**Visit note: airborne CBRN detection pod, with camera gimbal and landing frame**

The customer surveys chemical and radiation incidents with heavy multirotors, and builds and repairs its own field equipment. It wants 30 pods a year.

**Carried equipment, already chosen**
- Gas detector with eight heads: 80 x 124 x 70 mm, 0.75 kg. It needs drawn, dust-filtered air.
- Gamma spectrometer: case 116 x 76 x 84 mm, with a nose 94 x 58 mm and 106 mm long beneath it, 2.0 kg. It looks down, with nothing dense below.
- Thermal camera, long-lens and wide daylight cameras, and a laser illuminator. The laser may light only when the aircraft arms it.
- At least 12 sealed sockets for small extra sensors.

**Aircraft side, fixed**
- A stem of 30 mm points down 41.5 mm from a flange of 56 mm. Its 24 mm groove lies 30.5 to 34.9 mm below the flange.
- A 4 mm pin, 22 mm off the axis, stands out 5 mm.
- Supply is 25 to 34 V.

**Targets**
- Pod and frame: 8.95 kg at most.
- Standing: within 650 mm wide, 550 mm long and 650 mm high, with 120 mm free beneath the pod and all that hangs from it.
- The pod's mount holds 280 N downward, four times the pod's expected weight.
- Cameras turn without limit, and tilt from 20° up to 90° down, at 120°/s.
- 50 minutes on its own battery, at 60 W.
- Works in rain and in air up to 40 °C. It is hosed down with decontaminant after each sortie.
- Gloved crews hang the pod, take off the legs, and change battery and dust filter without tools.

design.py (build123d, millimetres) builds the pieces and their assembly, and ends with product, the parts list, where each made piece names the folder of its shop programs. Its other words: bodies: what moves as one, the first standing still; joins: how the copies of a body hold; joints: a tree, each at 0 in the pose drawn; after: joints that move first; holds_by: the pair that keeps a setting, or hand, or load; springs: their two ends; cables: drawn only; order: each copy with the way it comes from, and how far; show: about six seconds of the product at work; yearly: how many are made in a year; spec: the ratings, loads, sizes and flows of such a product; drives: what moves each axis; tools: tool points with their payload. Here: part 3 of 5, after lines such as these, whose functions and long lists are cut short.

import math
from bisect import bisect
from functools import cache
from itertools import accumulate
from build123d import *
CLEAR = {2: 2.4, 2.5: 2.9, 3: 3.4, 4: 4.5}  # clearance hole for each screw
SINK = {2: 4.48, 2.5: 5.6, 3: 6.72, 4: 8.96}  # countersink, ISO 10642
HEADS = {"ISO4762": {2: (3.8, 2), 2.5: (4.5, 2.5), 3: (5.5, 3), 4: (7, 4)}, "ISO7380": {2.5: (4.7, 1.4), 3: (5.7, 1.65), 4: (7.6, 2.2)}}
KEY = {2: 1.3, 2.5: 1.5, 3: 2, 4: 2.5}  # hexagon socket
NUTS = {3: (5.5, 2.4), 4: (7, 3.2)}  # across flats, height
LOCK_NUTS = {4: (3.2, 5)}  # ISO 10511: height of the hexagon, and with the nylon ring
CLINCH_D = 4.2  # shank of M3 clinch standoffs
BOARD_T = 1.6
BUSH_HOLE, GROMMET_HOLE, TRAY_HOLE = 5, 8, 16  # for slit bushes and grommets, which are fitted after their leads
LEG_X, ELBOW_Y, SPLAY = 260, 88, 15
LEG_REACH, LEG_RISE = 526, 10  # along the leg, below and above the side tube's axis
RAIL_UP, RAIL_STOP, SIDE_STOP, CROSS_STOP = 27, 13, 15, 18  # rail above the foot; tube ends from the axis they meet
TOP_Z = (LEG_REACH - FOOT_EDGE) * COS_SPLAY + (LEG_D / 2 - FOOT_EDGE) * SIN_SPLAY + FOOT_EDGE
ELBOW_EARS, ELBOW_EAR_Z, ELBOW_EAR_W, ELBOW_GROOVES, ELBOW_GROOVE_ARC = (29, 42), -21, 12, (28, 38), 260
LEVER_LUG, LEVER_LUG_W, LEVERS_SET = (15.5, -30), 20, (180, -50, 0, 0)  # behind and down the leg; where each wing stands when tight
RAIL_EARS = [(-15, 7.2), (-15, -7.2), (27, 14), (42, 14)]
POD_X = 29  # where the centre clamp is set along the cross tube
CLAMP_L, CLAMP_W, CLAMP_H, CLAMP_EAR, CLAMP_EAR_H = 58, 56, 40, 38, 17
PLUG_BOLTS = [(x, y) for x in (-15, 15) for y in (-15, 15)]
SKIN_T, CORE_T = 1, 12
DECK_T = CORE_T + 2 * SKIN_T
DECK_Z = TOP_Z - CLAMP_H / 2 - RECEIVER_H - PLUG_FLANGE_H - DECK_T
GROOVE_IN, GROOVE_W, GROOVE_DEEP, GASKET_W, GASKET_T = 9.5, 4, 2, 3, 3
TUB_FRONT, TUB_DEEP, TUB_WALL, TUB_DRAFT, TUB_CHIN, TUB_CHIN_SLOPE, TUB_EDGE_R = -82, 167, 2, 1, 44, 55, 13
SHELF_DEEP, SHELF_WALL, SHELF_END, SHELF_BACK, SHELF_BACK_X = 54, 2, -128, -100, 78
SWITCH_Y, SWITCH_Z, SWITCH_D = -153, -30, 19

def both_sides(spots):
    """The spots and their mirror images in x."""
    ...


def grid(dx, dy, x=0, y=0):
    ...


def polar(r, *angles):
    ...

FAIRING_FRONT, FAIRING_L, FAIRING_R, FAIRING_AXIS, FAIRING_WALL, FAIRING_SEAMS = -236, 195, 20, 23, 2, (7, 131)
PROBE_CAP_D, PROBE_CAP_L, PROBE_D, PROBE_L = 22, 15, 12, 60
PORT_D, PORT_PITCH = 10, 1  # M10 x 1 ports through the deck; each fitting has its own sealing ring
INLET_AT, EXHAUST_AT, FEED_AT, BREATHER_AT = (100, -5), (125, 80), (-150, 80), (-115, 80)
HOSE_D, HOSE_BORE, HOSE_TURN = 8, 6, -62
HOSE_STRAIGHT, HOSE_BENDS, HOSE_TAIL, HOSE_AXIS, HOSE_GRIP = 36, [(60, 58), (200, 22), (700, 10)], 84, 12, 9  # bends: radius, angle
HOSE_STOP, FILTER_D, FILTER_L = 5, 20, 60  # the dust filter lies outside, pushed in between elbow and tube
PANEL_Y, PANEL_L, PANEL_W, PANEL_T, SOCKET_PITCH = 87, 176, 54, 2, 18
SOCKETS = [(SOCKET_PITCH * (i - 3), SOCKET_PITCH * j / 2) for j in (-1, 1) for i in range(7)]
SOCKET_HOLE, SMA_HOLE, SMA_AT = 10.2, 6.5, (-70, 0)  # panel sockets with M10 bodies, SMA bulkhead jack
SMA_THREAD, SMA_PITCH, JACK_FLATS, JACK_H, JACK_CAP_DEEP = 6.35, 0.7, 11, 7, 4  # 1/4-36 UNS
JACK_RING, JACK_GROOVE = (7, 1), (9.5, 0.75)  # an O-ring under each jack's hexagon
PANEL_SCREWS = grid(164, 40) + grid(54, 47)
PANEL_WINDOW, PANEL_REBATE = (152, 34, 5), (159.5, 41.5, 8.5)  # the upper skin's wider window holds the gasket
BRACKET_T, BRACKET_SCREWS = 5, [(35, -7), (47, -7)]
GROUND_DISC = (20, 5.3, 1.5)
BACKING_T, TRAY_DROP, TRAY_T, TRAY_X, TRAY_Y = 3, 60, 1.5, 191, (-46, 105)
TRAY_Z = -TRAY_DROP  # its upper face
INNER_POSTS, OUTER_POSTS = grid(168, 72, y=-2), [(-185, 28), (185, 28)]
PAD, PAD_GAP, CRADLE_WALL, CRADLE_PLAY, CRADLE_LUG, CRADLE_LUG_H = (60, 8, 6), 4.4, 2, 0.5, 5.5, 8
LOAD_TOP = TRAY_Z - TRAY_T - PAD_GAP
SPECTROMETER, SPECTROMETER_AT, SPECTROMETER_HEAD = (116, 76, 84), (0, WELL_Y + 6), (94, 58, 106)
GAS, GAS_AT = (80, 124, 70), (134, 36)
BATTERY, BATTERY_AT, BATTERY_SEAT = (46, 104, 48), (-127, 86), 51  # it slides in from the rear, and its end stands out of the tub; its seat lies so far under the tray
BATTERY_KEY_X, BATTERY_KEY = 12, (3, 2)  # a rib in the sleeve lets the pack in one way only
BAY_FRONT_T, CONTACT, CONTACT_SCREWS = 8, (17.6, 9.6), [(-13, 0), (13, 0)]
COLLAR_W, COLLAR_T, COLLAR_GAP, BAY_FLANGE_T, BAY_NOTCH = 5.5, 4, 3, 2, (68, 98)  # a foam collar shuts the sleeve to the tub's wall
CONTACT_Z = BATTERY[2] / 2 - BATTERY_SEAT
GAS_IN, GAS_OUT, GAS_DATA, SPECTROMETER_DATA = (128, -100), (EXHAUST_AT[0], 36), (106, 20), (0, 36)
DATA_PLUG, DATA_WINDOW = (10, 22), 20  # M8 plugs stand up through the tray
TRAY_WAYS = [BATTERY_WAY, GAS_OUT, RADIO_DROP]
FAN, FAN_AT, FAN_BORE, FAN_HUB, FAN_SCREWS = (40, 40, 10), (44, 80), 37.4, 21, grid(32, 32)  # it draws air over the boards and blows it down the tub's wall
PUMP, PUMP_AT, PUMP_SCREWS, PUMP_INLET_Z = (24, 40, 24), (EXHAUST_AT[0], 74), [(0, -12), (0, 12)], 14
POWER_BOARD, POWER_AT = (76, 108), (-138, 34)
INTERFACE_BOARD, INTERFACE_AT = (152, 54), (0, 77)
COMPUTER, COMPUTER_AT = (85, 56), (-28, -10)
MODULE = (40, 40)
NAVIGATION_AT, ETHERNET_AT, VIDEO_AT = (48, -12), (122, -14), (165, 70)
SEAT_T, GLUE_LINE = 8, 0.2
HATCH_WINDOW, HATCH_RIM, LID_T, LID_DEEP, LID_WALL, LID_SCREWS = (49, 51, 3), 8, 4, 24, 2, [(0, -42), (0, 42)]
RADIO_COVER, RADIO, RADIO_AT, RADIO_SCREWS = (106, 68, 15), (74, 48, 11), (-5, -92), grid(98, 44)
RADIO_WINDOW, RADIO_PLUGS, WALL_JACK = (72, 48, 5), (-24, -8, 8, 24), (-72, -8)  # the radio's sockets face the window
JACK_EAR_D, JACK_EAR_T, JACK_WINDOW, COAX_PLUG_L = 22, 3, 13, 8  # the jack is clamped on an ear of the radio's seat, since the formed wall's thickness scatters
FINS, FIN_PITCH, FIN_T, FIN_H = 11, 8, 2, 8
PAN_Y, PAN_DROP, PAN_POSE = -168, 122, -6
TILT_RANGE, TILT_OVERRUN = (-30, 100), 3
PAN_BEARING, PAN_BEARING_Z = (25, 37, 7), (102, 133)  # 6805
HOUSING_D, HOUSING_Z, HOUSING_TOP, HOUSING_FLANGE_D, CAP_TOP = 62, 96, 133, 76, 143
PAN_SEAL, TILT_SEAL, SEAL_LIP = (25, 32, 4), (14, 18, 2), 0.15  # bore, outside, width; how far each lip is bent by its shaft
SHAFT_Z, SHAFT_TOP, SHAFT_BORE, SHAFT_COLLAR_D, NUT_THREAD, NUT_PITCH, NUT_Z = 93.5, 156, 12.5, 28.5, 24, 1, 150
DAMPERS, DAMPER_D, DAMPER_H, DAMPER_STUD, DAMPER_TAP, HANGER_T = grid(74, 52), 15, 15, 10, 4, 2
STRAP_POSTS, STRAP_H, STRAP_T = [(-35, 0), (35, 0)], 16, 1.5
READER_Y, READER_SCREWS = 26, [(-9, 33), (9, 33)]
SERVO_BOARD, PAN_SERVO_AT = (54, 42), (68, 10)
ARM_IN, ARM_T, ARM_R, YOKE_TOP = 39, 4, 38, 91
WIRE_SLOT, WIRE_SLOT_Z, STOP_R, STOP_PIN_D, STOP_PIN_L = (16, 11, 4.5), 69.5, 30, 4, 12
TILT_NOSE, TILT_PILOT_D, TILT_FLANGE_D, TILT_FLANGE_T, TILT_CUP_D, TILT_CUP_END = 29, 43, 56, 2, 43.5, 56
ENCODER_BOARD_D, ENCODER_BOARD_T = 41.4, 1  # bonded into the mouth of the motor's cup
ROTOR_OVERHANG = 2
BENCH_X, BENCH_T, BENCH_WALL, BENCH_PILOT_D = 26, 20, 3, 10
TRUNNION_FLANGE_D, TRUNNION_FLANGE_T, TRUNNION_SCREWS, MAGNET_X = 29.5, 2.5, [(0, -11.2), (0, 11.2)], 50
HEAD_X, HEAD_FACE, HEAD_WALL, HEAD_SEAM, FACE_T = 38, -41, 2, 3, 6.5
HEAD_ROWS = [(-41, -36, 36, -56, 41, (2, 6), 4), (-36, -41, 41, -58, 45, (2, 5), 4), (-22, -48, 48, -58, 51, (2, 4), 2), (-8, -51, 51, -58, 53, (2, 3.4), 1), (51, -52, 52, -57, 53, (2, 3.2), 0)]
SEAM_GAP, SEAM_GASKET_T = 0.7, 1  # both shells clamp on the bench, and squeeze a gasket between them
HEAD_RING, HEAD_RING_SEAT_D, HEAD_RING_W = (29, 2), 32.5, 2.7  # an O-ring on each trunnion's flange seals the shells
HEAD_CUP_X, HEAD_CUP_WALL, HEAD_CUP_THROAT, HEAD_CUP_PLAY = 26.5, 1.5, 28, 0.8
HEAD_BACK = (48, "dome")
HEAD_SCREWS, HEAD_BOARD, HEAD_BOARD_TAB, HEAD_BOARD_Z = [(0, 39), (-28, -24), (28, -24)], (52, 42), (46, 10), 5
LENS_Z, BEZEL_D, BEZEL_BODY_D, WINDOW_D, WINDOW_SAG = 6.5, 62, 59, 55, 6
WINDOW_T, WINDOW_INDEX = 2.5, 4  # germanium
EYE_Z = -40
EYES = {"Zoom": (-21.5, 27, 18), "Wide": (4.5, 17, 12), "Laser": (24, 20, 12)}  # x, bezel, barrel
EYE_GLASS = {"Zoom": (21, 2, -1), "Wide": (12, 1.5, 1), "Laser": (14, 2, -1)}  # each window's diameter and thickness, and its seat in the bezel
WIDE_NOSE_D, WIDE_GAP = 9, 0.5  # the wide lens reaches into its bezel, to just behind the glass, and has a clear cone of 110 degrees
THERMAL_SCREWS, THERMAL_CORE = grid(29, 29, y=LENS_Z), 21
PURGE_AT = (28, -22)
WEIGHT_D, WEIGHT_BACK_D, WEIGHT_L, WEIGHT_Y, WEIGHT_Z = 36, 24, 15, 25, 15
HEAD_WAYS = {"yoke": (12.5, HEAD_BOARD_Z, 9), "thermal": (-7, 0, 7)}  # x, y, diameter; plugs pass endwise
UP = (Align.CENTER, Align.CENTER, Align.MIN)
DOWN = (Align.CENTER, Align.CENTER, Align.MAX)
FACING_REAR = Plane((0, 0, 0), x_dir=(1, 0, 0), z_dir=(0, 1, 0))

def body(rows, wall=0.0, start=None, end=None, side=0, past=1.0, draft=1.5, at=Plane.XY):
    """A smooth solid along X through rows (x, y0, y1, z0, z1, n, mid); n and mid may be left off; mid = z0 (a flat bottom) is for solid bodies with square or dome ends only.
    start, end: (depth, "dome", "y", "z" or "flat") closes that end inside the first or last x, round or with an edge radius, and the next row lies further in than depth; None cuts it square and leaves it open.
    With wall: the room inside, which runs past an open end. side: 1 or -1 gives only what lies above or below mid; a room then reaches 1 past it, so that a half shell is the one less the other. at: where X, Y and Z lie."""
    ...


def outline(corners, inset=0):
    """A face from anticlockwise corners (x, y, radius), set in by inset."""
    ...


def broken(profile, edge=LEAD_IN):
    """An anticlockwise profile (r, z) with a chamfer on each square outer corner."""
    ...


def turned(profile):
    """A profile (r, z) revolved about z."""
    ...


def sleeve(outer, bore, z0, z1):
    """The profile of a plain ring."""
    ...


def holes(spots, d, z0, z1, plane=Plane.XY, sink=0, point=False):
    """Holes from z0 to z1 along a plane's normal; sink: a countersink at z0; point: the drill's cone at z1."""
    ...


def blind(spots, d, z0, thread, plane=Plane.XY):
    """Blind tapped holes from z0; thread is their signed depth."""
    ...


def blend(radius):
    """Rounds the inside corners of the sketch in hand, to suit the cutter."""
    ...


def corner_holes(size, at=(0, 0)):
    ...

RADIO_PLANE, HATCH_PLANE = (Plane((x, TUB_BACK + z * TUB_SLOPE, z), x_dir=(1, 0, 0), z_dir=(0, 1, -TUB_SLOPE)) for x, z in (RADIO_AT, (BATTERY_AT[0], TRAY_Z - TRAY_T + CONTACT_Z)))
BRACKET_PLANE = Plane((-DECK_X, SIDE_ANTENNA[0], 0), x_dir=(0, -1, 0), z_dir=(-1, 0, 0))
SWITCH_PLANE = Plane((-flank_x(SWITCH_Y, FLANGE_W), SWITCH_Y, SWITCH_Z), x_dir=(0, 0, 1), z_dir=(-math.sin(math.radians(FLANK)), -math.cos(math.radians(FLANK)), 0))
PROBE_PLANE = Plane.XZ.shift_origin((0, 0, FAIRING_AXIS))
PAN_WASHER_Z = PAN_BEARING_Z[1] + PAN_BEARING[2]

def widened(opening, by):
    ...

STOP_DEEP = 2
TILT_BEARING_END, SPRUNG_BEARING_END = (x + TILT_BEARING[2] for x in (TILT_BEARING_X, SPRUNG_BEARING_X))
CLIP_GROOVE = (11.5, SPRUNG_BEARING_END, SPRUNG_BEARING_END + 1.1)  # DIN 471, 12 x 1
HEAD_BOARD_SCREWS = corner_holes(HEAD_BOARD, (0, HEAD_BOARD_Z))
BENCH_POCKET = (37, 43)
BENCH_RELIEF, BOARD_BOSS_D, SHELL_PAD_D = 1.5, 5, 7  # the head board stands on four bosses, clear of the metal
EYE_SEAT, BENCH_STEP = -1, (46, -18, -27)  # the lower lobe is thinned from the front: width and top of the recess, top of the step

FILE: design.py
def make_optical_bench():
    """Plane.XZ looks forward, so positive heights on it lie toward the windows."""
    t = BENCH_T / 2
    with BuildPart() as bench:
        with BuildSketch(Plane.XZ):
            with Locations((0, 1)):
                RectangleRounded(2 * BENCH_X, 58, 3)
            with Locations((0, HEAD_SCREWS[0][1] - 6)):
                SlotCenterToCenter(12, 9, rotation=90)
            with Locations((0, HEAD_SCREWS[1][1])):
                SlotCenterToCenter(2 * HEAD_SCREWS[2][0], 8)
            with Locations((1.5, -33)):
                Rectangle(45, 16)
            for x, _, barrel in EYES.values():
                with Locations((x, EYE_Z)):
                    Circle(barrel / 2 + 2.2)
            blend(2.6)
        extrude(amount=t, both=True)
        split(bisect_by=Plane.XZ.offset(BENCH_RELIEF - t))
        add(holes(HEAD_BOARD_SCREWS, BOARD_BOSS_D, 0, -t, Plane.XZ) + holes(HEAD_SCREWS, SHELL_PAD_D, 0, -t, Plane.XZ))
        with BuildSketch(Plane.XZ.offset(-t)):
            with Locations((0, HEAD_BOARD_Z)):
                RectangleRounded(*BENCH_POCKET, 4.2)
        extrude(amount=BENCH_T - BENCH_WALL, mode=Mode.SUBTRACT)
        with BuildSketch(Plane.XZ):
            with Locations((0, LENS_Z)):
                RectangleRounded(THERMAL_CORE + 1, THERMAL_CORE + 1, 3.2)
        extrude(amount=t, mode=Mode.SUBTRACT)
        with BuildSketch(Plane.XZ.offset(EYE_SEAT)):
            with Locations((0, BENCH_STEP[1])):
                RectangleRounded(BENCH_STEP[0], 30, 5.2, align=(Align.CENTER, Align.MAX))
            with Locations((0, BENCH_STEP[2])):
                Rectangle(4 * BENCH_X, 30, align=(Align.CENTER, Align.MAX))
        extrude(amount=BENCH_T, mode=Mode.SUBTRACT)
        for x, _, barrel in EYES.values():
            add(holes([(x, EYE_Z)], barrel + 0.1, EYE_SEAT, -t, Plane.XZ, sink=barrel + 0.7), mode=Mode.SUBTRACT)
        add(holes(THERMAL_SCREWS, CLEAR[2], t, 0, Plane.XZ), mode=Mode.SUBTRACT)
        add(holes(HEAD_SCREWS, CLEAR[2.5], t, -t, Plane.XZ), mode=Mode.SUBTRACT)
        add(blind(HEAD_BOARD_SCREWS, 2, -t, 5, Plane.XZ), mode=Mode.SUBTRACT)
        add(holes([(0, 0)], BENCH_PILOT_D, -BENCH_X, BENCH_X, Plane.YZ), mode=Mode.SUBTRACT)
        add(holes(TRUNNION_SCREWS, 2.5, -BENCH_X, BENCH_X, Plane.YZ), mode=Mode.SUBTRACT)
    return bench.part


@cache
def head_loft(wall):
    return body(HEAD_ROWS, wall, end=HEAD_BACK, draft=0, at=Plane((0, 0, 0), x_dir=(0, 1, 0), z_dir=(0, 0, 1)))


@cache
def head_body(side, wall=0):
    """What lies before (-1) or behind (1) the head's seam, with flats for the arms and the windows."""
    y0, y1 = (HEAD_FACE + FACE_T if wall else -70, HEAD_SEAM + wall) if side < 0 else (HEAD_SEAM + SEAM_GAP - wall, 70)
    with BuildPart() as half:
        add(head_loft(wall))
        with Locations((0, (y0 + y1) / 2, 0)):
            Box(2 * (HEAD_X - wall), y1 - y0, 150, mode=Mode.INTERSECT)
    return half.part


def head_lugs(y0, y1):
    """Bosses for the three shell screws, each with a web to the wall."""
    with BuildPart() as lugs:
        with BuildSketch(FACING_REAR.offset(y0)):
            for x, z in HEAD_SCREWS:
                with Locations(Location((x, -z), 0 if x else 90) * Pos(math.copysign(10, x or -1), 0)):
                    SlotCenterToCenter(20, 8)
        extrude(amount=y1 - y0)
    return lugs.part


CUP_R, CUP_MOUTH_R, CUP_MOUTH_X = HEAD_RING_SEAT_D / 2 + HEAD_CUP_WALL, TILT_PILOT_D / 2 + HEAD_CUP_PLAY, TILT_BEARING_END - 1 - HEAD_CUP_PLAY
HEAD_CUP = [(0, HEAD_CUP_X), (CUP_R, HEAD_CUP_X), (CUP_R, CUP_MOUTH_X - HEAD_CUP_WALL), (CUP_MOUTH_R + HEAD_CUP_WALL, CUP_MOUTH_X - HEAD_CUP_WALL), (CUP_MOUTH_R + HEAD_CUP_WALL, ARM_IN), (0, ARM_IN)]
HEAD_CUP_BORE = [(0, BENCH_X), (HEAD_RING_SEAT_D / 2, BENCH_X), (HEAD_RING_SEAT_D / 2, BENCH_X + HEAD_RING_W), (HEAD_CUP_THROAT / 2, BENCH_X + HEAD_RING_W), (HEAD_CUP_THROAT / 2, CUP_MOUTH_X),
                 (CUP_MOUTH_R, CUP_MOUTH_X), (CUP_MOUTH_R, ARM_IN), (0, ARM_IN)]


def at_both_pivots(profile):
    """The shells reach in round each bearing housing, to the O-ring on the trunnion's flange."""
    return [Rot(0, turn, 0) * turned(profile) for turn in (-90, 90)]


BEZEL_SEAT = HEAD_FACE + 2
SHELL_SCREW_SEAT, STOP_PIN_X = 15, ARM_IN + STOP_DEEP - 0.5 - STOP_PIN_L
(STOP_PIN,) = polar(STOP_R, 90 - sum(TILT_RANGE) / 2)


@cache
def make_front_shell():
    face = -HEAD_FACE
    with BuildPart() as shell:
        add(head_body(-1))
        with BuildPart(mode=Mode.SUBTRACT):
            add(head_body(-1, HEAD_WALL))
            add(head_lugs(-BENCH_T / 2 - 9, -BENCH_T / 2), mode=Mode.SUBTRACT)
            add(at_both_pivots(HEAD_CUP), mode=Mode.SUBTRACT)
        add(holes([(0, LENS_Z)], BEZEL_D + 2.4, -BEZEL_SEAT, face + 5, Plane.XZ), mode=Mode.SUBTRACT)
        add(holes([(0, LENS_Z)], BEZEL_BODY_D + 0.2, face - 10, face, Plane.XZ), mode=Mode.SUBTRACT)
        for x, d, _ in EYES.values():
            add(holes([(x, EYE_Z)], d + 0.2, -BEZEL_SEAT, face + 5, Plane.XZ), mode=Mode.SUBTRACT)
            add(holes([(x, EYE_Z)], d - 3.3, face - 18, face, Plane.XZ), mode=Mode.SUBTRACT)
        add(holes([PURGE_AT], 7, face - 1, face + 5, Plane.XZ), mode=Mode.SUBTRACT)
        add(holes([PURGE_AT], 4, face - 10, face, Plane.XZ), mode=Mode.SUBTRACT)
        add(holes(HEAD_SCREWS, 3.5, BENCH_T / 2, BENCH_T / 2 + 7, Plane.XZ), mode=Mode.SUBTRACT)
        add(at_both_pivots(HEAD_CUP_BORE), mode=Mode.SUBTRACT)
    return shell.part


def make_rear_shell():
    with BuildPart() as shell:
        add(head_body(1))
        with BuildPart(mode=Mode.SUBTRACT):
            add(head_body(1, HEAD_WALL))
            add(head_lugs(BENCH_T / 2, 60), mode=Mode.SUBTRACT)
            add(at_both_pivots(HEAD_CUP), mode=Mode.SUBTRACT)
            add(holes([(0, WEIGHT_Z)], 12, -WEIGHT_Y - WEIGHT_L, -60, Plane.XZ), mode=Mode.SUBTRACT)
            add(holes([STOP_PIN], STOP_PIN_D + 5, STOP_PIN_X - 2, HEAD_X, Plane.YZ), mode=Mode.SUBTRACT)
        add(holes(HEAD_SCREWS, CLEAR[2.5], 0, -SHELL_SCREW_SEAT, Plane.XZ), mode=Mode.SUBTRACT)
        add(holes(HEAD_SCREWS, 5.2, -SHELL_SCREW_SEAT, -60, Plane.XZ), mode=Mode.SUBTRACT)
        add(holes([(0, WEIGHT_Z)], 4, -WEIGHT_Y - WEIGHT_L, -WEIGHT_Y - WEIGHT_L - 6.5, Plane.XZ), mode=Mode.SUBTRACT)
        add(holes([STOP_PIN], STOP_PIN_D + 0.1, STOP_PIN_X, ARM_IN, Plane.YZ), mode=Mode.SUBTRACT)
        add(at_both_pivots(HEAD_CUP_BORE), mode=Mode.SUBTRACT)
    return shell.part


def make_seam_gasket(end):
    """The front shell's seam, laid flat: 0 under the pivots, 1 over them. It ends on the two O-rings."""
    seam = make_front_shell().faces().filter_by(Plane.XZ).group_by(Axis.Y)[-1].sort_by(Axis.Z)[end]
    with BuildPart() as gasket:
        extrude(Plane.XZ.offset(-HEAD_SEAM).to_local_coords(seam), amount=SEAM_GASKET_T, dir=(0, 0, 1))
    return gasket.part


# Bezels and windows look along +z from the bezel's seat
MAIN_BEZEL = broken([(WINDOW_D / 2 - 1.5, -4), (BEZEL_BODY_D / 2, -4), (BEZEL_BODY_D / 2, 0), (BEZEL_D / 2, 0), (BEZEL_D / 2, 2.5), (WINDOW_D / 2 + 0.1, 2.5), (WINDOW_D / 2 + 0.1, -1), (WINDOW_D / 2 - 1.5, -1)])
BALANCE_WEIGHT = broken([(CLEAR[3] / 2, 0), (WEIGHT_BACK_D / 2, 0), (WEIGHT_D / 2, 8), (WEIGHT_D / 2, WEIGHT_L), (CLEAR[3] / 2, WEIGHT_L)])

def eye_bezel_profile(eye):
    """Its mouth flares from the window's face."""
    d, thickness, seat = EYE_GLASS[eye]
    r, glass, flare = EYES[eye][1] / 2, d / 2 + 0.1, min(3 - seat - thickness, 1.5)
    return broken([(glass - 1, -4), (r - 1.75, -4), (r - 1.75, 0), (r, 0), (r, 3), (glass + flare, 3), (glass, 3 - flare), (glass, seat), (glass - 1, seat)])


def make_main_bezel():
    return turned(MAIN_BEZEL)


def make_eye_bezel(eye):
    return turned(eye_bezel_profile(eye))


def make_balance_weight():
    return turned(BALANCE_WEIGHT)


def make_main_window():
    """A germanium meniscus without power: its inner radius is the outer one less t (n - 1) / n."""
    r, crown = WINDOW_D / 2, 1.5 + WINDOW_SAG
    inner = (r * r + WINDOW_SAG ** 2) / (2 * WINDOW_SAG) - WINDOW_T * (WINDOW_INDEX - 1) / WINDOW_INDEX
    edge = (r - 1.5, crown - WINDOW_T - inner + math.sqrt(inner ** 2 - (r - 1.5) ** 2))
    with BuildPart() as window:
        with BuildSketch(Plane.XZ):
            with BuildLine():
                Polyline(edge, (r - 1.5, -1), (r, -1), (r, 1.5))
                TangentArc((0, crown), (r, 1.5), tangent=(1, 0))
                Line((0, crown), (0, crown - WINDOW_T))
                TangentArc((0, crown - WINDOW_T), edge, tangent=(1, 0))
            make_face()
        revolve(axis=Axis.Z)
    return window.part


def make_eye_window(eye):
    d, thickness, seat = EYE_GLASS[eye]
    return turned(sleeve(d, 0, seat, seat + thickness))


# ================================================================ inside the tub
def make_backing_plate():
    with BuildPart() as plate:
        with BuildSketch() as face:
            Circle(34)
            for a, b in zip(INNER_POSTS[:2], INNER_POSTS[:1:-1]):
                with Locations(Location((Vector(a) + Vector(b)) / 2, math.degrees(math.atan2(b[1] - a[1], b[0] - a[0])))):
                    SlotCenterToCenter(math.dist(a, b), 20)
            with Locations(*INNER_POSTS, *PLUG_BOLTS):
                Circle(CLEAR[4] / 2, mode=Mode.SUBTRACT)
        extrude(amount=BACKING_T)
    return plate.part


def cradle_lugs(size):
    return grid(size[0] + 2 * CRADLE_LUG, size[1] - 44)


def pad_places(size):
    """A strip lies across each end."""
    return [Pos(s * (size[0] / 2 - 5), 0) * Rot(0, 0, 90) if size[0] > size[1] else Pos(0, s * (size[1] / 2 - 5)) for s in (-1, 1)]


CRADLES = {"Spectrometer": (SPECTROMETER, Pos(SPECTROMETER_AT)), "Detector": (GAS, Pos(GAS_AT))}
BAY_LUGS = grid(BATTERY[0] + 2 * CRADLE_LUG, 40, y=-30)
CRADLE_SPOTS = [tuple((place * Pos(spot)).position)[:2] for size, place in CRADLES.values() for spot in cradle_lugs(size)] + [(BATTERY_AT[0] + x, BATTERY_AT[1] + y) for x, y in BAY_LUGS]
BOARD_SPOTS = [spot for size, middle in ((POWER_BOARD, POWER_AT), (INTERFACE_BOARD, INTERFACE_AT), (COMPUTER, COMPUTER_AT), (MODULE, NAVIGATION_AT), (MODULE, ETHERNET_AT), (MODULE, VIDEO_AT))
               for spot in corner_holes(size, middle)]
PUMP_SPOTS = [(PUMP_AT[0] + x, PUMP_AT[1] + y) for x, y in PUMP_SCREWS]
FAN_SPOTS = [(FAN_AT[0] + x, FAN_AT[1] + y) for x, y in FAN_SCREWS]
TRAY_CORNERS = both_sides([(TRAY_X - 21, TRAY_Y[0], 8), (TRAY_X, TRAY_Y[0] + 32, 8), (TRAY_X, TRAY_Y[1], 20)])


def make_equipment_tray():
    with BuildPart() as tray:
        with BuildSketch():
            add(outline(TRAY_CORNERS))
            for d, spots in ((CLEAR[4], INNER_POSTS + OUTER_POSTS), (CLEAR[3], CRADLE_SPOTS + PUMP_SPOTS + FAN_SPOTS), (CLINCH_D, BOARD_SPOTS), (TRAY_HOLE, TRAY_WAYS),
                             (DATA_WINDOW, [SPECTROMETER_DATA, GAS_DATA]), (FAN_BORE, [FAN_AT])):
                with Locations(*spots):
                    Circle(d / 2, mode=Mode.SUBTRACT)
            for middle, size in (((-22, INTERFACE_AT[1]), (76, 32)), (COMPUTER_AT, (44, 36)), ((BATTERY_AT[0], 44), (38, 60))):  # lightening
                with Locations(middle):
                    RectangleRounded(*size, 8, mode=Mode.SUBTRACT)
            with Locations((BATTERY_AT[0], BAY_NOTCH[1])):  # room for the battery sleeve's flange
                RectangleRounded(BAY_NOTCH[0], 20, 3, align=(Align.CENTER, Align.MIN), mode=Mode.SUBTRACT)
        extrude(amount=TRAY_T)
    return tray.part


def make_cradle(load):
    """An open basket; its rim lies on z = 0, against the tray."""
    length, width, height = size = CRADLES[load][0]
    deep = height + 2 * PAD_GAP
    inner = (length + 2 * CRADLE_PLAY, width + 2 * CRADLE_PLAY)
    with BuildPart() as cradle:
        with BuildSketch():
            RectangleRounded(*(v + 2 * CRADLE_WALL for v in inner), 5)
        extrude(amount=-deep - CRADLE_WALL)
        with Locations(*cradle_lugs(size)):
            Cylinder(4.5, CRADLE_LUG_H, align=DOWN)
        with BuildSketch():
            RectangleRounded(*inner, 3)
        extrude(amount=-deep, mode=Mode.SUBTRACT)
        with BuildSketch():
            RectangleRounded(*((length - 20, width - 14) if length > width else (length - 14, width - 20)), 6)
        extrude(amount=-deep - CRADLE_WALL, mode=Mode.SUBTRACT)
        for plane, across in ((Plane.XZ, length), (Plane.YZ, width)):
            with BuildSketch(plane):
                with Locations((0, -deep / 2)):
                    RectangleRounded(across - 24, deep - 26, 8)
            extrude(amount=max(size), both=True, mode=Mode.SUBTRACT)
        add(holes(cradle_lugs(size), 4, 0, -CRADLE_LUG_H), mode=Mode.SUBTRACT)
    return cradle.part


CONTACT_PLANE = Plane.XZ.shift_origin((0, 0, CONTACT_Z)).offset(BATTERY[1] / 2 + BAY_FRONT_T)
COLLAR_PLANE = Plane(HATCH_PLANE.origin - Vector(*BATTERY_AT, TRAY_Z - TRAY_T), HATCH_PLANE.x_dir, HATCH_PLANE.z_dir).offset(-TUB_WALL - COLLAR_GAP)


def make_battery_cradle():
    """A closed sleeve that opens only to the hatch; the contact block is screwed to its far end."""
    width, height, half = BATTERY[0] + 2 * CRADLE_PLAY, BATTERY_SEAT - CRADLE_WALL, BATTERY[1] / 2
    leading_end = Plane.XZ.offset(half)
    with BuildPart() as cradle:
        with BuildSketch(leading_end.offset(BAY_FRONT_T)):
            Rectangle(width + 2 * CRADLE_WALL, BATTERY_SEAT + CRADLE_WALL, align=(Align.CENTER, Align.MAX))
        extrude(amount=-BATTERY[1])
        split(bisect_by=COLLAR_PLANE, keep=Keep.BOTTOM)
        with BuildSketch(COLLAR_PLANE):
            RectangleRounded(*widened(HATCH_WINDOW, COLLAR_W + 0.5))
        extrude(amount=-BAY_FLANGE_T)
        with Locations(*BAY_LUGS):
            Cylinder(4.5, CRADLE_LUG_H, align=DOWN)
        with BuildSketch(leading_end):
            with Locations((0, -BATTERY_SEAT)):
                Rectangle(width, height, align=(Align.CENTER, Align.MIN))
            with Locations((BATTERY_KEY_X, -BATTERY_SEAT)):
                Rectangle(*BATTERY_KEY, align=(Align.CENTER, Align.MIN), mode=Mode.SUBTRACT)
        extrude(amount=-BATTERY[1], mode=Mode.SUBTRACT)
        with BuildSketch(COLLAR_PLANE), Locations((0, CONTACT_Z + BATTERY_SEAT - height / 2)):  # lead-in
            Rectangle(width + 1.6, height + 1.6)
        extrude(amount=-2, taper=20, mode=Mode.SUBTRACT)
        with BuildSketch(CONTACT_PLANE):
            RectangleRounded(CONTACT[0] + 0.6, CONTACT[1] + 0.6, 1)
        extrude(amount=-BAY_FRONT_T, mode=Mode.SUBTRACT)
        add(holes(CONTACT_SCREWS, 4, 0, CRADLE_WALL - BAY_FRONT_T, CONTACT_PLANE), mode=Mode.SUBTRACT)
        add(holes(BAY_LUGS, 4, 0, -CRADLE_LUG_H), mode=Mode.SUBTRACT)
    return cradle.part


def make_bay_collar():
    return loop(HATCH_WINDOW, COLLAR_W, COLLAR_T)


def slab(length, width, thickness, radius, *rounds):
    """A flat piece with round corners, and holes (diameter, places)."""
    with BuildPart() as part:
        with BuildSketch():
            RectangleRounded(length, width, radius)
            for d, spots in rounds:
                with Locations(*spots):
                    Circle(d / 2, mode=Mode.SUBTRACT)
        extrude(amount=thickness)
    return part.part


def loop(inside, width, thickness):
    """A flat ring round an opening (length, width, corner radius)."""
    with BuildPart() as part:
        with BuildSketch():
            RectangleRounded(*widened(inside, width))
            RectangleRounded(*inside, mode=Mode.SUBTRACT)
        extrude(amount=thickness)
    return part.part


@cache
def make_foam_pad():
    return slab(*PAD, 1)


PUMP_PAD_T = 2


def make_pump_pad():
    return slab(*PUMP[:2], PUMP_PAD_T, 3, (CLEAR[3], PUMP_SCREWS))


def make_socket_panel():
    return slab(PANEL_L, PANEL_W, PANEL_T, 6, (SOCKET_HOLE, SOCKETS), (SMA_HOLE, [SMA_AT]), (CLEAR[3], PANEL_SCREWS))


def make_panel_gasket():
    return loop([v + 0.4 for v in PANEL_WINDOW], GASKET_W, 1.5 * SKIN_T)


# ================================================================ on the tub's rear wall
RADIO_POCKET, RADIO_FLOOR, RADIO_GROOVE = (80, 56), 2, (82, 58, 6)
HATCH_GROOVE, GASKET_PLAY = widened(HATCH_WINDOW, 2), GROOVE_W - GASKET_W
LID_PAD = (40, 20, 4)


def lid_outline():
    with BuildSketch() as face:
        RectangleRounded(*widened(HATCH_WINDOW, HATCH_RIM))
        SlotCenterToCenter(2 * LID_SCREWS[1][1], 12, rotation=90)
        blend(4)
    return face.sketch


def make_hatch_seat():
    with BuildPart() as seat:
        with BuildSketch():
            add(lid_outline())
            RectangleRounded(*HATCH_WINDOW, mode=Mode.SUBTRACT)
        extrude(amount=SEAT_T)
        chamfer(seat.faces().sort_by(Axis.Z)[-1].inner_wires()[0].edges(), 0.5)
        with Locations((0, 0, SEAT_T - GROOVE_DEEP)):
            add(loop(HATCH_GROOVE, GROOVE_W, GROOVE_DEEP), mode=Mode.SUBTRACT)
        add(holes(LID_SCREWS, 5, SEAT_T, 1), mode=Mode.SUBTRACT)
    return seat.part


def make_hatch_gasket():
    return loop(widened(HATCH_GROOVE, GASKET_PLAY / 2), GASKET_W, GASKET_T)


def make_battery_lid():
    """A cup over the pack's end, which stands out of the seat for a gloved hand."""
    with BuildPart() as lid:
        extrude(lid_outline(), amount=LID_T)
        add(slab(*widened(HATCH_WINDOW, LID_WALL)[:2], LID_DEEP + LID_WALL, HATCH_WINDOW[2] + LID_WALL))
        fillet(lid.faces().sort_by(Axis.Z)[-1].edges(), LID_WALL)
        add(slab(*HATCH_WINDOW[:2], LID_DEEP, HATCH_WINDOW[2]), mode=Mode.SUBTRACT)
        add(holes(LID_SCREWS, CLEAR[4], 0, LID_T), mode=Mode.SUBTRACT)
    return lid.part


def make_lid_pad():
    return slab(*LID_PAD, 3)


def make_radio_seat():
    with BuildPart() as seat:
        add(slab(RADIO_COVER[0] + 2, RADIO_COVER[1] + 2, SEAT_T, 7))
        with BuildSketch(), Locations(WALL_JACK):
            Circle(JACK_EAR_D / 2)
            Rectangle(JACK_EAR_D, JACK_EAR_D, align=(Align.MIN, Align.CENTER))
            Circle(SMA_HOLE / 2, mode=Mode.SUBTRACT)
        extrude(amount=JACK_EAR_T)
        add(slab(RADIO_GROOVE[0] - 4, RADIO_GROOVE[1] - 4, SEAT_T, 4), mode=Mode.SUBTRACT)
        with Locations((0, 0, SEAT_T - GROOVE_DEEP)):
            add(loop(RADIO_GROOVE, GROOVE_W, GROOVE_DEEP), mode=Mode.SUBTRACT)
        add(holes(RADIO_SCREWS, 4, SEAT_T, 1), mode=Mode.SUBTRACT)
    return seat.part


def make_radio_gasket():
    return loop(widened(RADIO_GROOVE, GASKET_PLAY / 2), GASKET_W, GASKET_T)


def make_radio_cover():
    """Its open face lies on z = 0; floor and fins give off the radio's heat."""
    with BuildPart() as cover:
        add(slab(*RADIO_COVER, 6))
        with Locations((0, 0, RADIO_COVER[2])):
            with GridLocations(FIN_PITCH, 0, FINS, 1):
                Box(FIN_T, RADIO_COVER[1] - 4, FIN_H, align=UP)
        add(slab(*RADIO_POCKET, RADIO_COVER[2] - RADIO_FLOOR, 5.5), mode=Mode.SUBTRACT)
        add(holes(RADIO_SCREWS, CLEAR[3], 0, RADIO_COVER[2]), mode=Mode.SUBTRACT)
    return cover.part


# ================================================================ circuit boards, bare
BOARD_WAY_D = 10


def make_power_board():
    return slab(*POWER_BOARD, BOARD_T, 3, (3.2, corner_holes(POWER_BOARD)))


def make_interface_board():
    return slab(*INTERFACE_BOARD, BOARD_T, 3, (3.2, corner_holes(INTERFACE_BOARD)))


@cache
def make_servo_board():
    return slab(*SERVO_BOARD, BOARD_T, 4, (3.2, corner_holes(SERVO_BOARD)), (BOARD_WAY_D, [(0, 0)]))


def make_head_board():
    with BuildPart() as board:
        with BuildSketch():
            RectangleRounded(*HEAD_BOARD, 3)
            with Locations((0, HEAD_BOARD[1] / 2)):
                RectangleRounded(HEAD_BOARD_TAB[0], 2 * HEAD_BOARD_TAB[1], 3)
            with Locations(*corner_holes(HEAD_BOARD)):
                Circle(1.1, mode=Mode.SUBTRACT)
            for x, y, d in HEAD_WAYS.values():
                with Locations((x, y)):
                    Circle(d / 2, mode=Mode.SUBTRACT)
        extrude(amount=BOARD_T)
    return board.part


def make_encoder_board():
    with BuildPart() as board:
        Cylinder(ENCODER_BOARD_D / 2, ENCODER_BOARD_T, align=UP)
    return board.part


# ================================================================ standard parts and bought units
def hexagon(flats, z0, z1, bore=0):
    with BuildPart() as part:
        with BuildSketch(Plane.XY.offset(z0)):
            RegularPolygon(flats / 2, 6, major_radius=False)
            if bore:
                Circle(bore / 2, mode=Mode.SUBTRACT)
        extrude(amount=z1 - z0)
    return part.part


@cache
def make_screw(standard, d, length):
    shank = [(0, -length), (d / 2 - 0.12 * d, -length), (d / 2, 0.12 * d - length)]
    if standard == "ISO10642":
        top, head = 0, [(d / 2, (d - SINK[d]) / 2), (SINK[d] / 2, 0)]
    else:
        across, top = HEADS[standard][d]
        crown = [(across / 2, 0.9 * top), (across * 0.46, top)] if standard == "ISO4762" else [(across / 2, 0.15 * top), (across * 0.45, 0.45 * top), (across * 0.35, 0.78 * top), (across * 0.22, top)]
        head = [(d / 2, 0), (across / 2, 0), *crown]
    with BuildPart() as screw:
        add(turned([*shank, *head, (0, top)]))
        add(hexagon(KEY[d], top - 0.4 * d, top), mode=Mode.SUBTRACT)
    return screw.part


@cache
def make_nut(d, flats=0, height=0):
    return hexagon(flats or NUTS[d][0], 0, height or NUTS[d][1], d)


@cache
def make_lock_nut(d):
    flats, (body_h, height) = NUTS[d][0], LOCK_NUTS[d]
    with BuildPart() as nut:
        add(hexagon(flats, 0, body_h, d))
        add(turned([(d / 2, body_h), (0.47 * flats, body_h), (0.4 * flats, height), (d / 2, height)]))
    return nut.part


@cache
def make_ring(outer, bore, z0, z1):
    return turned(sleeve(outer, bore, z0, z1))


@cache
def make_dowel(d, length):
    return turned(broken(sleeve(d, 0, 0, length)))


@cache
def make_post(d, flats, length, stud):
    """A hexagon standoff that hangs from z = 0 by its stud."""
    with BuildPart() as post:
        add(hexagon(flats, -length, 0))
        Cylinder(d / 2, stud, align=UP)
        add(holes([(0, 0)], d, -length, min(3 * d, length - 1.5) - length), mode=Mode.SUBTRACT)
    return post.part


@cache
def make_bearing_ring(size, outer):
    bore, outside, width = size
    r, deep = (bore + (outside - bore) * 0.32) / 2 + 0.1 * outer, (outside - bore) * 0.07
    race = [(r, 0), (r, width / 2 - deep), (r - deep, width / 2), (r, width / 2 + deep), (r, width)]
    return turned(broken([(outside / 2, 0), (outside / 2, width), *race[::-1]] if outer else [(bore / 2, 0), *race, (bore / 2, width)], 0.2))


def make_stator(od, stack, length, gap_d, slots, **_):
    """Lamination stack on z = 0, with the end windings above and below."""
    tall, outer, inner = (length - stack) / 2, od / 2 - 1.6, gap_d / 2 + 1.3
    with BuildPart() as stator:
        add(turned(sleeve(od, gap_d, 0, stack)))
        with PolarLocations(gap_d / 2, slots):
            Box(2, 1.2, stack, align=UP, mode=Mode.SUBTRACT)
        add(turned(broken(sleeve(2 * outer, 2 * inner, -tall, stack + tall), 0.8)))
        with Locations((0, 0, -tall), (0, 0, stack + tall)):
            with PolarLocations((outer + inner) / 2, slots):
                Box(outer - inner + 1, 0.8, tall * 1.5, mode=Mode.SUBTRACT)
    return stator.part


def make_rotor(stack, gap_d, gap, bore, poles, **_):
    with BuildPart() as rotor:
        add(turned(sleeve(gap_d - 2 * gap, bore, -ROTOR_OVERHANG, stack + ROTOR_OVERHANG)))
        with PolarLocations(gap_d / 2 - gap, poles):
            Box(3, 0.5, 4 * stack, mode=Mode.SUBTRACT)
    return rotor.part


HANGER_TOP = CAP_TOP + HANGER_T
STRAP_Z = CAP_TOP + STRAP_H
SLIP_RING_Z, SLIP_RING_TOP, READER_H = 130, STRAP_Z + STRAP_T + 3, 6


def make_encoder_ring():
    return turned([(PAN_BEARING[0] / 2, PAN_WASHER_Z), (SHAFT_COLLAR_D / 2, PAN_WASHER_Z), (SHAFT_COLLAR_D / 2, NUT_Z - 4), (19, NUT_Z - 4), (19, NUT_Z), (PAN_BEARING[0] / 2, NUT_Z)])


def make_encoder_reader():
    with BuildPart() as reader:
        with Locations((0, READER_SCREWS[0][1] - 2, HANGER_TOP)):
            add(slab(24, 10, 3, 2))
        with Locations((0, READER_Y, HANGER_TOP)):
            add(slab(10, 13, READER_H, 1))
        add(holes(READER_SCREWS, CLEAR[2], CAP_TOP, SHAFT_TOP), mode=Mode.SUBTRACT)
    return reader.part


def make_slip_ring_capsule():
    r = SHAFT_BORE / 2 - 0.03
    return turned([(0, SLIP_RING_Z), (r, SLIP_RING_Z), (r, SHAFT_TOP), (8, SHAFT_TOP), (8, SHAFT_TOP + 1), (2.55, SHAFT_TOP + 1), (2.55, SHAFT_TOP - 8), (0, SHAFT_TOP - 8)])


def make_slip_ring_stem():
    return turned(sleeve(5, 0, SHAFT_TOP - 8, SLIP_RING_TOP))


@cache
def make_grommet(hole, bore):
    """For 1.5 mm sheet."""
    r, lip = hole / 2, hole / 2 + 1.5
    return turned([(bore / 2, -1.5), (lip, -1.5), (lip, 0), (r, 0), (r, STRAP_T), (lip, STRAP_T), (lip, STRAP_T + 1.5), (bore / 2, STRAP_T + 1.5)])


@cache
def make_cable_bush(hole):
    r = hole / 2 + 0.1
    return turned([(1, -1.5), (r + 1, -1.5), (r + 1, 0), (r, 0), (r, 14), (1, 14)])


@cache
def make_lip_seal(bore, outside, width):
    """As it is before fitting: the case is tight in its seat, and the lip, which points to the weather at z = 0, stands into the shaft."""
    r, rim, wall = bore / 2 - SEAL_LIP, outside / 2 + 0.05, width / 4
    heel = (r + rim) / 2
    return turned([(rim - wall, 0), (rim, 0), (rim, width), (heel - wall / 2, width), (r, 1.5 * wall), (r, wall), (r + wall / 2, wall), (heel, width - wall), (rim - wall, width - wall)])


@cache
def make_damper():
    r = DAMPER_D / 2
    return turned([(2, 0), (r, 0), (r, 2), (r - 1, DAMPER_H / 2), (r, DAMPER_H - 2), (r, DAMPER_H), (2, DAMPER_H), (2, DAMPER_H + DAMPER_STUD), (0, DAMPER_H + DAMPER_STUD), (0, DAMPER_TAP), (2, DAMPER_TAP)])


def make_circlip():
    with BuildPart() as clip:
        add(make_ring(15, CLIP_GROOVE[0], 0, 1))
        Box(10, 2, 1, align=(Align.MIN, Align.CENTER, Align.MIN), mode=Mode.SUBTRACT)
    return clip.part


@cache
def make_o_ring(bore, cord):
    with BuildPart() as ring:
        Torus((bore + cord) / 2, cord / 2)
    return ring.part


@cache
def make_thumb_screw(d, length, head, disc, height, collar):
    with BuildPart() as screw:
        add(turned(broken([(0, -length), (d / 2, -length), (d / 2, 0), (collar / 2, 0), (collar / 2, height - disc), (head / 2, height - disc), (head / 2, height), (0, height)])))
        with Locations((0, 0, height)), PolarLocations(head / 2, 24):
            Box(0.6, 0.6, disc, rotation=(0, 0, 45), align=DOWN, mode=Mode.SUBTRACT)
    return screw.part


def make_fan():
    """The rotor is drawn in one with the frame."""
    with BuildPart() as fan:
        add(slab(*FAN, 3, (FAN_BORE, [(0, 0)]), (3.5, FAN_SCREWS)))
        Cylinder(FAN_HUB / 2, FAN[2] - 0.5, align=UP)
        with PolarLocations((FAN_HUB + FAN_BORE) / 4, 4, 45):
            Box((FAN_BORE - FAN_HUB) / 2 + 2, 2, 1.5, align=UP)
        with Locations((0, 0, FAN[2] / 2 + 0.5)), PolarLocations((FAN_HUB + FAN_BORE) / 4 - 1, 7):
            Box((FAN_BORE - FAN_HUB) / 2, 7, 0.8, rotation=(40, 0, 0))
    return fan.part


THERMAL_BACK, EYE_BACK, EYE_FRONT = -15, -12, 33


def make_thermal_camera():
    """Its flange lies on z = 0, and it looks along +z."""
    with BuildPart() as camera:
        add(slab(35, 35, 5, 3))
        with Locations((0, 0, THERMAL_BACK)):
            add(slab(THERMAL_CORE, THERMAL_CORE, -THERMAL_BACK, 3))
        add(turned([(0, 5), (13, 5), (13, 9), (21, 16), (22, 16), (22, 24), (20, 24), (20, 23), (0, 25)]))
        add(holes([(x, y - LENS_Z) for x, y in THERMAL_SCREWS], 2, 0, 5), mode=Mode.SUBTRACT)
    return camera.part


def make_eye(eye):
    r = EYES[eye][2] / 2
    front = [(r - 2, EYE_FRONT), (r - 2, EYE_FRONT - 1), (0, EYE_FRONT - 0.5)]
    if eye == "Wide":
        nose, vertex = WIDE_NOSE_D / 2, EYE_GLASS[eye][2] - WIDE_GAP - BEZEL_SEAT - EYE_SEAT
        front = [(nose, EYE_FRONT), (nose, vertex - 0.5), (nose - 1, vertex - 0.5), (0, vertex)]
    return turned([(0, EYE_BACK), (r, EYE_BACK), (r, 0), (r + 1.5, 0), (r + 1.5, 2), (r - 0.5, 2), (r - 0.5, EYE_FRONT), *front])


@cache
def make_fitting(thread_d, thread_l, flats, hex_h, body_d, body_h, bore=0, tip_d=0, tip_h=0):
    """A threaded fitting that seats on z = 0: thread below, hexagon, body and tip above."""
    with BuildPart() as fitting:
        Cylinder(thread_d / 2, thread_l, align=DOWN)
        add(hexagon(flats, 0, hex_h))
        add(turned(broken(sleeve(body_d, 0, hex_h - 1, hex_h + body_h), min(0.5, body_h / 3))))
        if tip_d:
            add(turned(sleeve(tip_d, 0, hex_h + body_h - 1, hex_h + body_h + tip_h)))
            fillet(fitting.faces().sort_by(Axis.Z)[-1].edges(), 0.4 * (tip_d - bore))
        if bore:
            add(holes([(0, 0)], bore, -thread_l, hex_h + body_h + tip_h), mode=Mode.SUBTRACT)
    return fitting.part


@cache
def make_antenna_jack():
    with BuildPart() as jack:
        add(make_fitting(SMA_THREAD, 10, JACK_FLATS, 2, SMA_THREAD, JACK_H - 2))
        add(make_ring(JACK_GROOVE[0], JACK_RING[0], 0, JACK_GROOVE[1]), mode=Mode.SUBTRACT)
    return jack.part


def make_jack_cap():
    """Its gasket, drawn in one with it, bears on the jack's mouth at z = 0."""
    with BuildPart() as cap:
        add(hexagon(8, -JACK_CAP_DEEP, 2))
        Cylinder(SMA_THREAD / 2, JACK_CAP_DEEP, align=DOWN, mode=Mode.SUBTRACT)
    return cap.part


def make_antenna_plug():
    """The end of the side antenna's lead: a nut like the cap's, and a ferrule."""
    with BuildPart() as plug:
        add(make_jack_cap())
        Cylinder(2, COAX_PLUG_L, align=UP)
    return plug.part


def make_air_elbow():
    across = Plane.YZ.shift_origin((0, 0, HOSE_AXIS))
    with BuildPart() as elbow:
        add(make_fitting(PORT_D, 6, 12, 2.5, 11, HOSE_AXIS + 3))
        add(holes([(0, 0)], 12, 0, HOSE_STOP + HOSE_GRIP, across))
        add(holes([(0, 0)], HOSE_D, HOSE_STOP, HOSE_STOP + HOSE_GRIP + 1, across), mode=Mode.SUBTRACT)
        add(holes([(0, 0)], 5, 0, 6, across), mode=Mode.SUBTRACT)
        add(holes([(0, 0)], 5.5, -6, HOSE_AXIS + 3), mode=Mode.SUBTRACT)
    return elbow.part


def make_air_filter():
    """Its stem plugs into the elbow, and the tube into its collet; the element inside is left out."""
    r, stem, end = FILTER_D / 2, HOSE_GRIP + 2, FILTER_L + HOSE_GRIP
    return turned([(2.5, 0), (HOSE_D / 2, 0), (HOSE_D / 2, stem), (r, stem + 4), (r, FILTER_L - 6), (6, FILTER_L - 2), (6, end), (HOSE_D / 2, end), (HOSE_D / 2, FILTER_L), (2.5, FILTER_L),
                   (2.5, FILTER_L - 4), (r - 1.5, FILTER_L - 7), (r - 1.5, stem + 5), (2.5, stem + 1)])


VENT_Z = 6


def make_exhaust_vent():
    with BuildPart() as vent:
        add(make_fitting(PORT_D, 6, 13, 3, 11, VENT_Z))
        add(holes([(0, 0)], 5, -6, VENT_Z + 1.7), mode=Mode.SUBTRACT)
        add(holes([(0, VENT_Z)], 3.2, -6, 6, Plane.YZ), mode=Mode.SUBTRACT)
    return vent.part


def make_side_antenna():
    with BuildPart() as antenna:
        add(make_fitting(5, BRACKET_T + GROUND_DISC[2], 8, 2, 7, 6))
        with Locations((0, 0, 8)):
            add(slab(12, 15, 9, 1.5))
        add(turned(sleeve(6, 0, 17, 43)))
        fillet(antenna.faces().sort_by(Axis.Z)[-1].edges(), 2.4)
    return antenna.part


def make_probe():
    return turned([(0, -PROBE_L), (PROBE_D / 2, -PROBE_L), (PROBE_D / 2, 0), (PROBE_CAP_D / 2, 0), (PROBE_CAP_D / 2, PROBE_CAP_L - 1), (PROBE_CAP_D / 2 - 1, PROBE_CAP_L), (0, PROBE_CAP_L)])


SWITCH_DEEP = 28


def make_switch():
    r = SWITCH_D / 2
    return turned([(0, -SWITCH_DEEP), (r - 2, -SWITCH_DEEP), (r - 2, -16), (r, -16), (r, 0), (r + 2.5, 0), (r + 2.5, 1), (r, 3.5), (r - 2, 3.5), (r - 2.5, 1), (r - 3, 1), (r - 3, 2.5), (0, 2.5)])


SOCKET_TAIL = 12


@cache
def make_device_socket():
    with BuildPart() as socket:
        add(turned([(0, -SOCKET_TAIL), (5, -SOCKET_TAIL), (5, 0), (6.5, 0), (6.5, 3), (4, 3), (4, -4), (2.7, -4), (2.7, 2.5), (0, 2.5)]))
        add(holes(grid(2.5, 2.5), 1.1, 2.5, -3), mode=Mode.SUBTRACT)
    return socket.part


@cache
def make_socket_cap():
    return turned([(6.2, 0), (7.7, 0), (7.7, 4), (7.2, 4.5), (0, 4.5), (0, 3), (6.2, 3)])


DATA_THREAD, DATA_THREAD_L = 8, 6  # M8 x 1 circular connector, IEC 61076-2-104


@cache
def make_data_plug():
    d, height = DATA_PLUG
    return turned(broken([(0, -DATA_THREAD_L), (DATA_THREAD / 2, -DATA_THREAD_L), (DATA_THREAD / 2, 0), (d / 2, 0), (d / 2, 9), (d / 2 - 0.5, 9), (d / 2 - 2, height), (0, height)]))


def data_socket(spot, middle):
    return [(spot[0] - middle[0], spot[1] - middle[1])]


def case(size, radius):
    """An instrument's case that hangs from z = 0."""
    with BuildPart() as box:
        Box(*size, align=DOWN)
        fillet(box.edges().filter_by(Axis.Z), radius)
        chamfer(box.faces().filter_by(Axis.Z).edges(), 0.8)
    return box.part


def make_spectrometer():
    with BuildPart() as unit:
        add(case(SPECTROMETER, 6))
        with Locations((0, 0, 1 - SPECTROMETER[2])):
            add(case((*SPECTROMETER_HEAD[:2], SPECTROMETER_HEAD[2] + 1), 16))
        add(holes(data_socket(SPECTROMETER_DATA, SPECTROMETER_AT), DATA_THREAD, 0, -DATA_THREAD_L - 2), mode=Mode.SUBTRACT)
    return unit.part


def make_gas_detector():
    with BuildPart() as unit:
        add(case(GAS, 8))
        with Locations((0, 0, -GAS[2])):  # the eight sensor heads
            with GridLocations(28, 24, 2, 4):
                Cylinder(10, 3, align=DOWN)
        add(holes([(GAS_IN[0] - GAS_AT[0], GAS_IN[1] - LOAD_TOP)], 4, GAS[1] / 2, GAS[1] / 2 - 10, Plane.XZ), mode=Mode.SUBTRACT)  # push-in ports
        add(holes([(GAS_OUT[0] - GAS_AT[0], GAS_OUT[1] - GAS_AT[1])], 4, 0, -10), mode=Mode.SUBTRACT)
        add(holes(data_socket(GAS_DATA, GAS_AT), DATA_THREAD, 0, -DATA_THREAD_L - 2), mode=Mode.SUBTRACT)
    return unit.part


def make_battery():
    """Its contacts lie in a pocket in the leading end; the other end has a finger groove on each side."""
    with BuildPart() as pack:
        add(case(BATTERY, 2))
        with Locations((0, -BATTERY[1] / 2, -BATTERY[2] / 2)):
            Box(CONTACT[0] + 0.4, 16, CONTACT[1] + 0.4, mode=Mode.SUBTRACT)
        with Locations(*[(side * BATTERY[0] / 2, BATTERY[1] / 2 - 7, -BATTERY[2] / 2) for side in (-1, 1)]):
            Box(5, 8, 24, mode=Mode.SUBTRACT)
        with Locations((BATTERY_KEY_X, 0, -BATTERY[2])):  # keyway
            Box(BATTERY_KEY[0] + 3 * CRADLE_PLAY, BATTERY[1], BATTERY_KEY[1] + CRADLE_PLAY, align=UP, mode=Mode.SUBTRACT)
    return pack.part


CONTACT_FLANGE_T = 3


def make_contact_block():
    """Its flange lies on z = 0, its nose points to -z."""
    with BuildPart() as block:
        add(slab(34, 12, CONTACT_FLANGE_T, 2, (3.2, CONTACT_SCREWS)))
        with BuildSketch():
            RectangleRounded(*CONTACT, 1)
        extrude(amount=-BAY_FRONT_T - 7)
        chamfer(block.faces().sort_by(Axis.Z)[0].edges(), 0.9)
    return block.part


def make_air_pump():
    with BuildPart() as pump:
        add(slab(*PUMP, 4))
        add(holes(PUMP_SCREWS, 3, 0, 7), mode=Mode.SUBTRACT)
        add(holes([(0, PUMP_INLET_Z)], 4, PUMP[1] / 2, PUMP[1] / 2 - 8, Plane.XZ), mode=Mode.SUBTRACT)  # push-in ports
        add(holes([(0, EXHAUST_AT[1] - PUMP_AT[1])], 4, PUMP[2], PUMP[2] - 8), mode=Mode.SUBTRACT)
    return pump.part


MODULE_H = 10


@cache
def make_module(size):
    """A bought board with its shielded parts."""
    with BuildPart() as module:
        add(slab(*size, BOARD_T, 3, (3.2, corner_holes(size))))
        add(slab(size[0] - 16, size[1] - 4, MODULE_H, 1))
    return module.part

def make_supply_plug():
    """XT60; its leads enter at z = 0."""
    with BuildPart() as plug:
        with BuildSketch() as face:
            Rectangle(16, 8)
            chamfer(face.vertices().group_by(Axis.X)[0], 2.5)
        extrude(amount=16)
        add(holes([(-3.6, 0), (3.6, 0)], 4.5, 16, 8), mode=Mode.SUBTRACT)
    return plug.part


def make_link_boot():
    return turned([(0, 0), (3.5, 0), (5, 5), (6, 8), (6, 16), (0, 16)])


def make_link_plug():
    with BuildPart() as plug:
        add(turned([(0, 16), (6.8, 16), (6.8, 28), (7.3, 28), (7.3, 34), (5.5, 34), (5.5, 38), (4.5, 38), (4.5, 31), (0, 31)]))
        with Locations((0, 0, 18)), PolarLocations(6.8, 20):  # knurled sleeve
            Box(0.7, 0.7, 8, rotation=(0, 0, 45), align=UP, mode=Mode.SUBTRACT)
    return plug.part


# ================================================================ where the pieces stand
FLIP, HALF_TURN = Rot(180, 0, 0), Rot(0, 0, 180)
ALONG_X, FORWARD = Location(Plane.YZ), Location(Plane.XZ)


def at(frames, spots=((0, 0),), z=0, flip=False):
    """Places at height z in each frame; flipped, a screw goes in from below."""
    return [frame * Pos(x, y, z) * (FLIP if flip else Pos()) for frame in (frames if isinstance(frames, list) else [frames]) for x, y in spots]


ELBOWS = [Pos(x, y, TOP_Z) * Rot(0, 0, 180 * (y > 0)) for y in (-ELBOW_Y, ELBOW_Y) for x in (-LEG_X, LEG_X)]
LEGS = [elbow * Rot(-SPLAY, 0, 0) for elbow in ELBOWS]
RAIL_ENDS = at(LEGS, z=RAIL_UP - LEG_REACH)
RAIL_TEES = [end * turn for end, turn in zip(RAIL_ENDS, (Pos(), HALF_TURN, Rot(0, 180, 0), FLIP))]
RAIL_LUGS = [tee * FORWARD * Location(ear, 30 * (ear[0] < 0)) for tee in RAIL_TEES for ear in RAIL_EARS]
LEVER_LUGS = [leg * Pos(0, *LEVER_LUG) * ALONG_X for leg in LEGS]
ELBOW_LUGS = at([elbow * ALONG_X for elbow in ELBOWS], [(y, ELBOW_EAR_Z) for y in ELBOW_EARS])
CROSS_TEES = [Pos(-LEG_X, 0, TOP_Z), Pos(LEG_X, 0, TOP_Z) * Rot(0, 180, 0)]
CLAMP = Pos(POD_X, 0, TOP_Z)
RECEIVERS = [CLAMP * turn * Pos(0, 0, CLAMP_H / 2) for turn in (Pos(), FLIP)]
POD = Pos(POD_X, 0, DECK_Z)
DECK = POD * Pos(0, 0, DECK_T)
PANEL = DECK * Pos(0, PANEL_Y)
FAIRING = DECK * Pos(0, FAIRING_FRONT)
PROBE = FAIRING * Location(PROBE_PLANE)
INLET = DECK * Pos(INLET_AT) * Rot(0, 0, HOSE_TURN)
TRAY, UNDER_TRAY = POD * Pos(0, 0, TRAY_Z), POD * Pos(0, 0, TRAY_Z - TRAY_T)
BASKETS = {load: UNDER_TRAY * place for load, (_, place) in CRADLES.items()}
BAY = UNDER_TRAY * Pos(BATTERY_AT)
CONTACTS = BAY * Location(CONTACT_PLANE)
RADIO_BAY, HATCH, BRACKET, SWITCH = (POD * Location(plane) for plane in (RADIO_PLANE.offset(GLUE_LINE), HATCH_PLANE.offset(GLUE_LINE), BRACKET_PLANE, SWITCH_PLANE))
JACKS = at(PANEL, [SMA_AT], PANEL_T) + at(RADIO_BAY, [WALL_JACK], JACK_EAR_T)
BASE = POD * Pos(0, PAN_Y, -SHELF_DEEP - PAN_DROP)
YOKE = BASE * Rot(0, 0, PAN_POSE)
LEFT, RIGHT = SIDES = [YOKE * HALF_TURN * ALONG_X, YOKE * ALONG_X]
FACE = YOKE * FORWARD
TILT_POST_H = 8
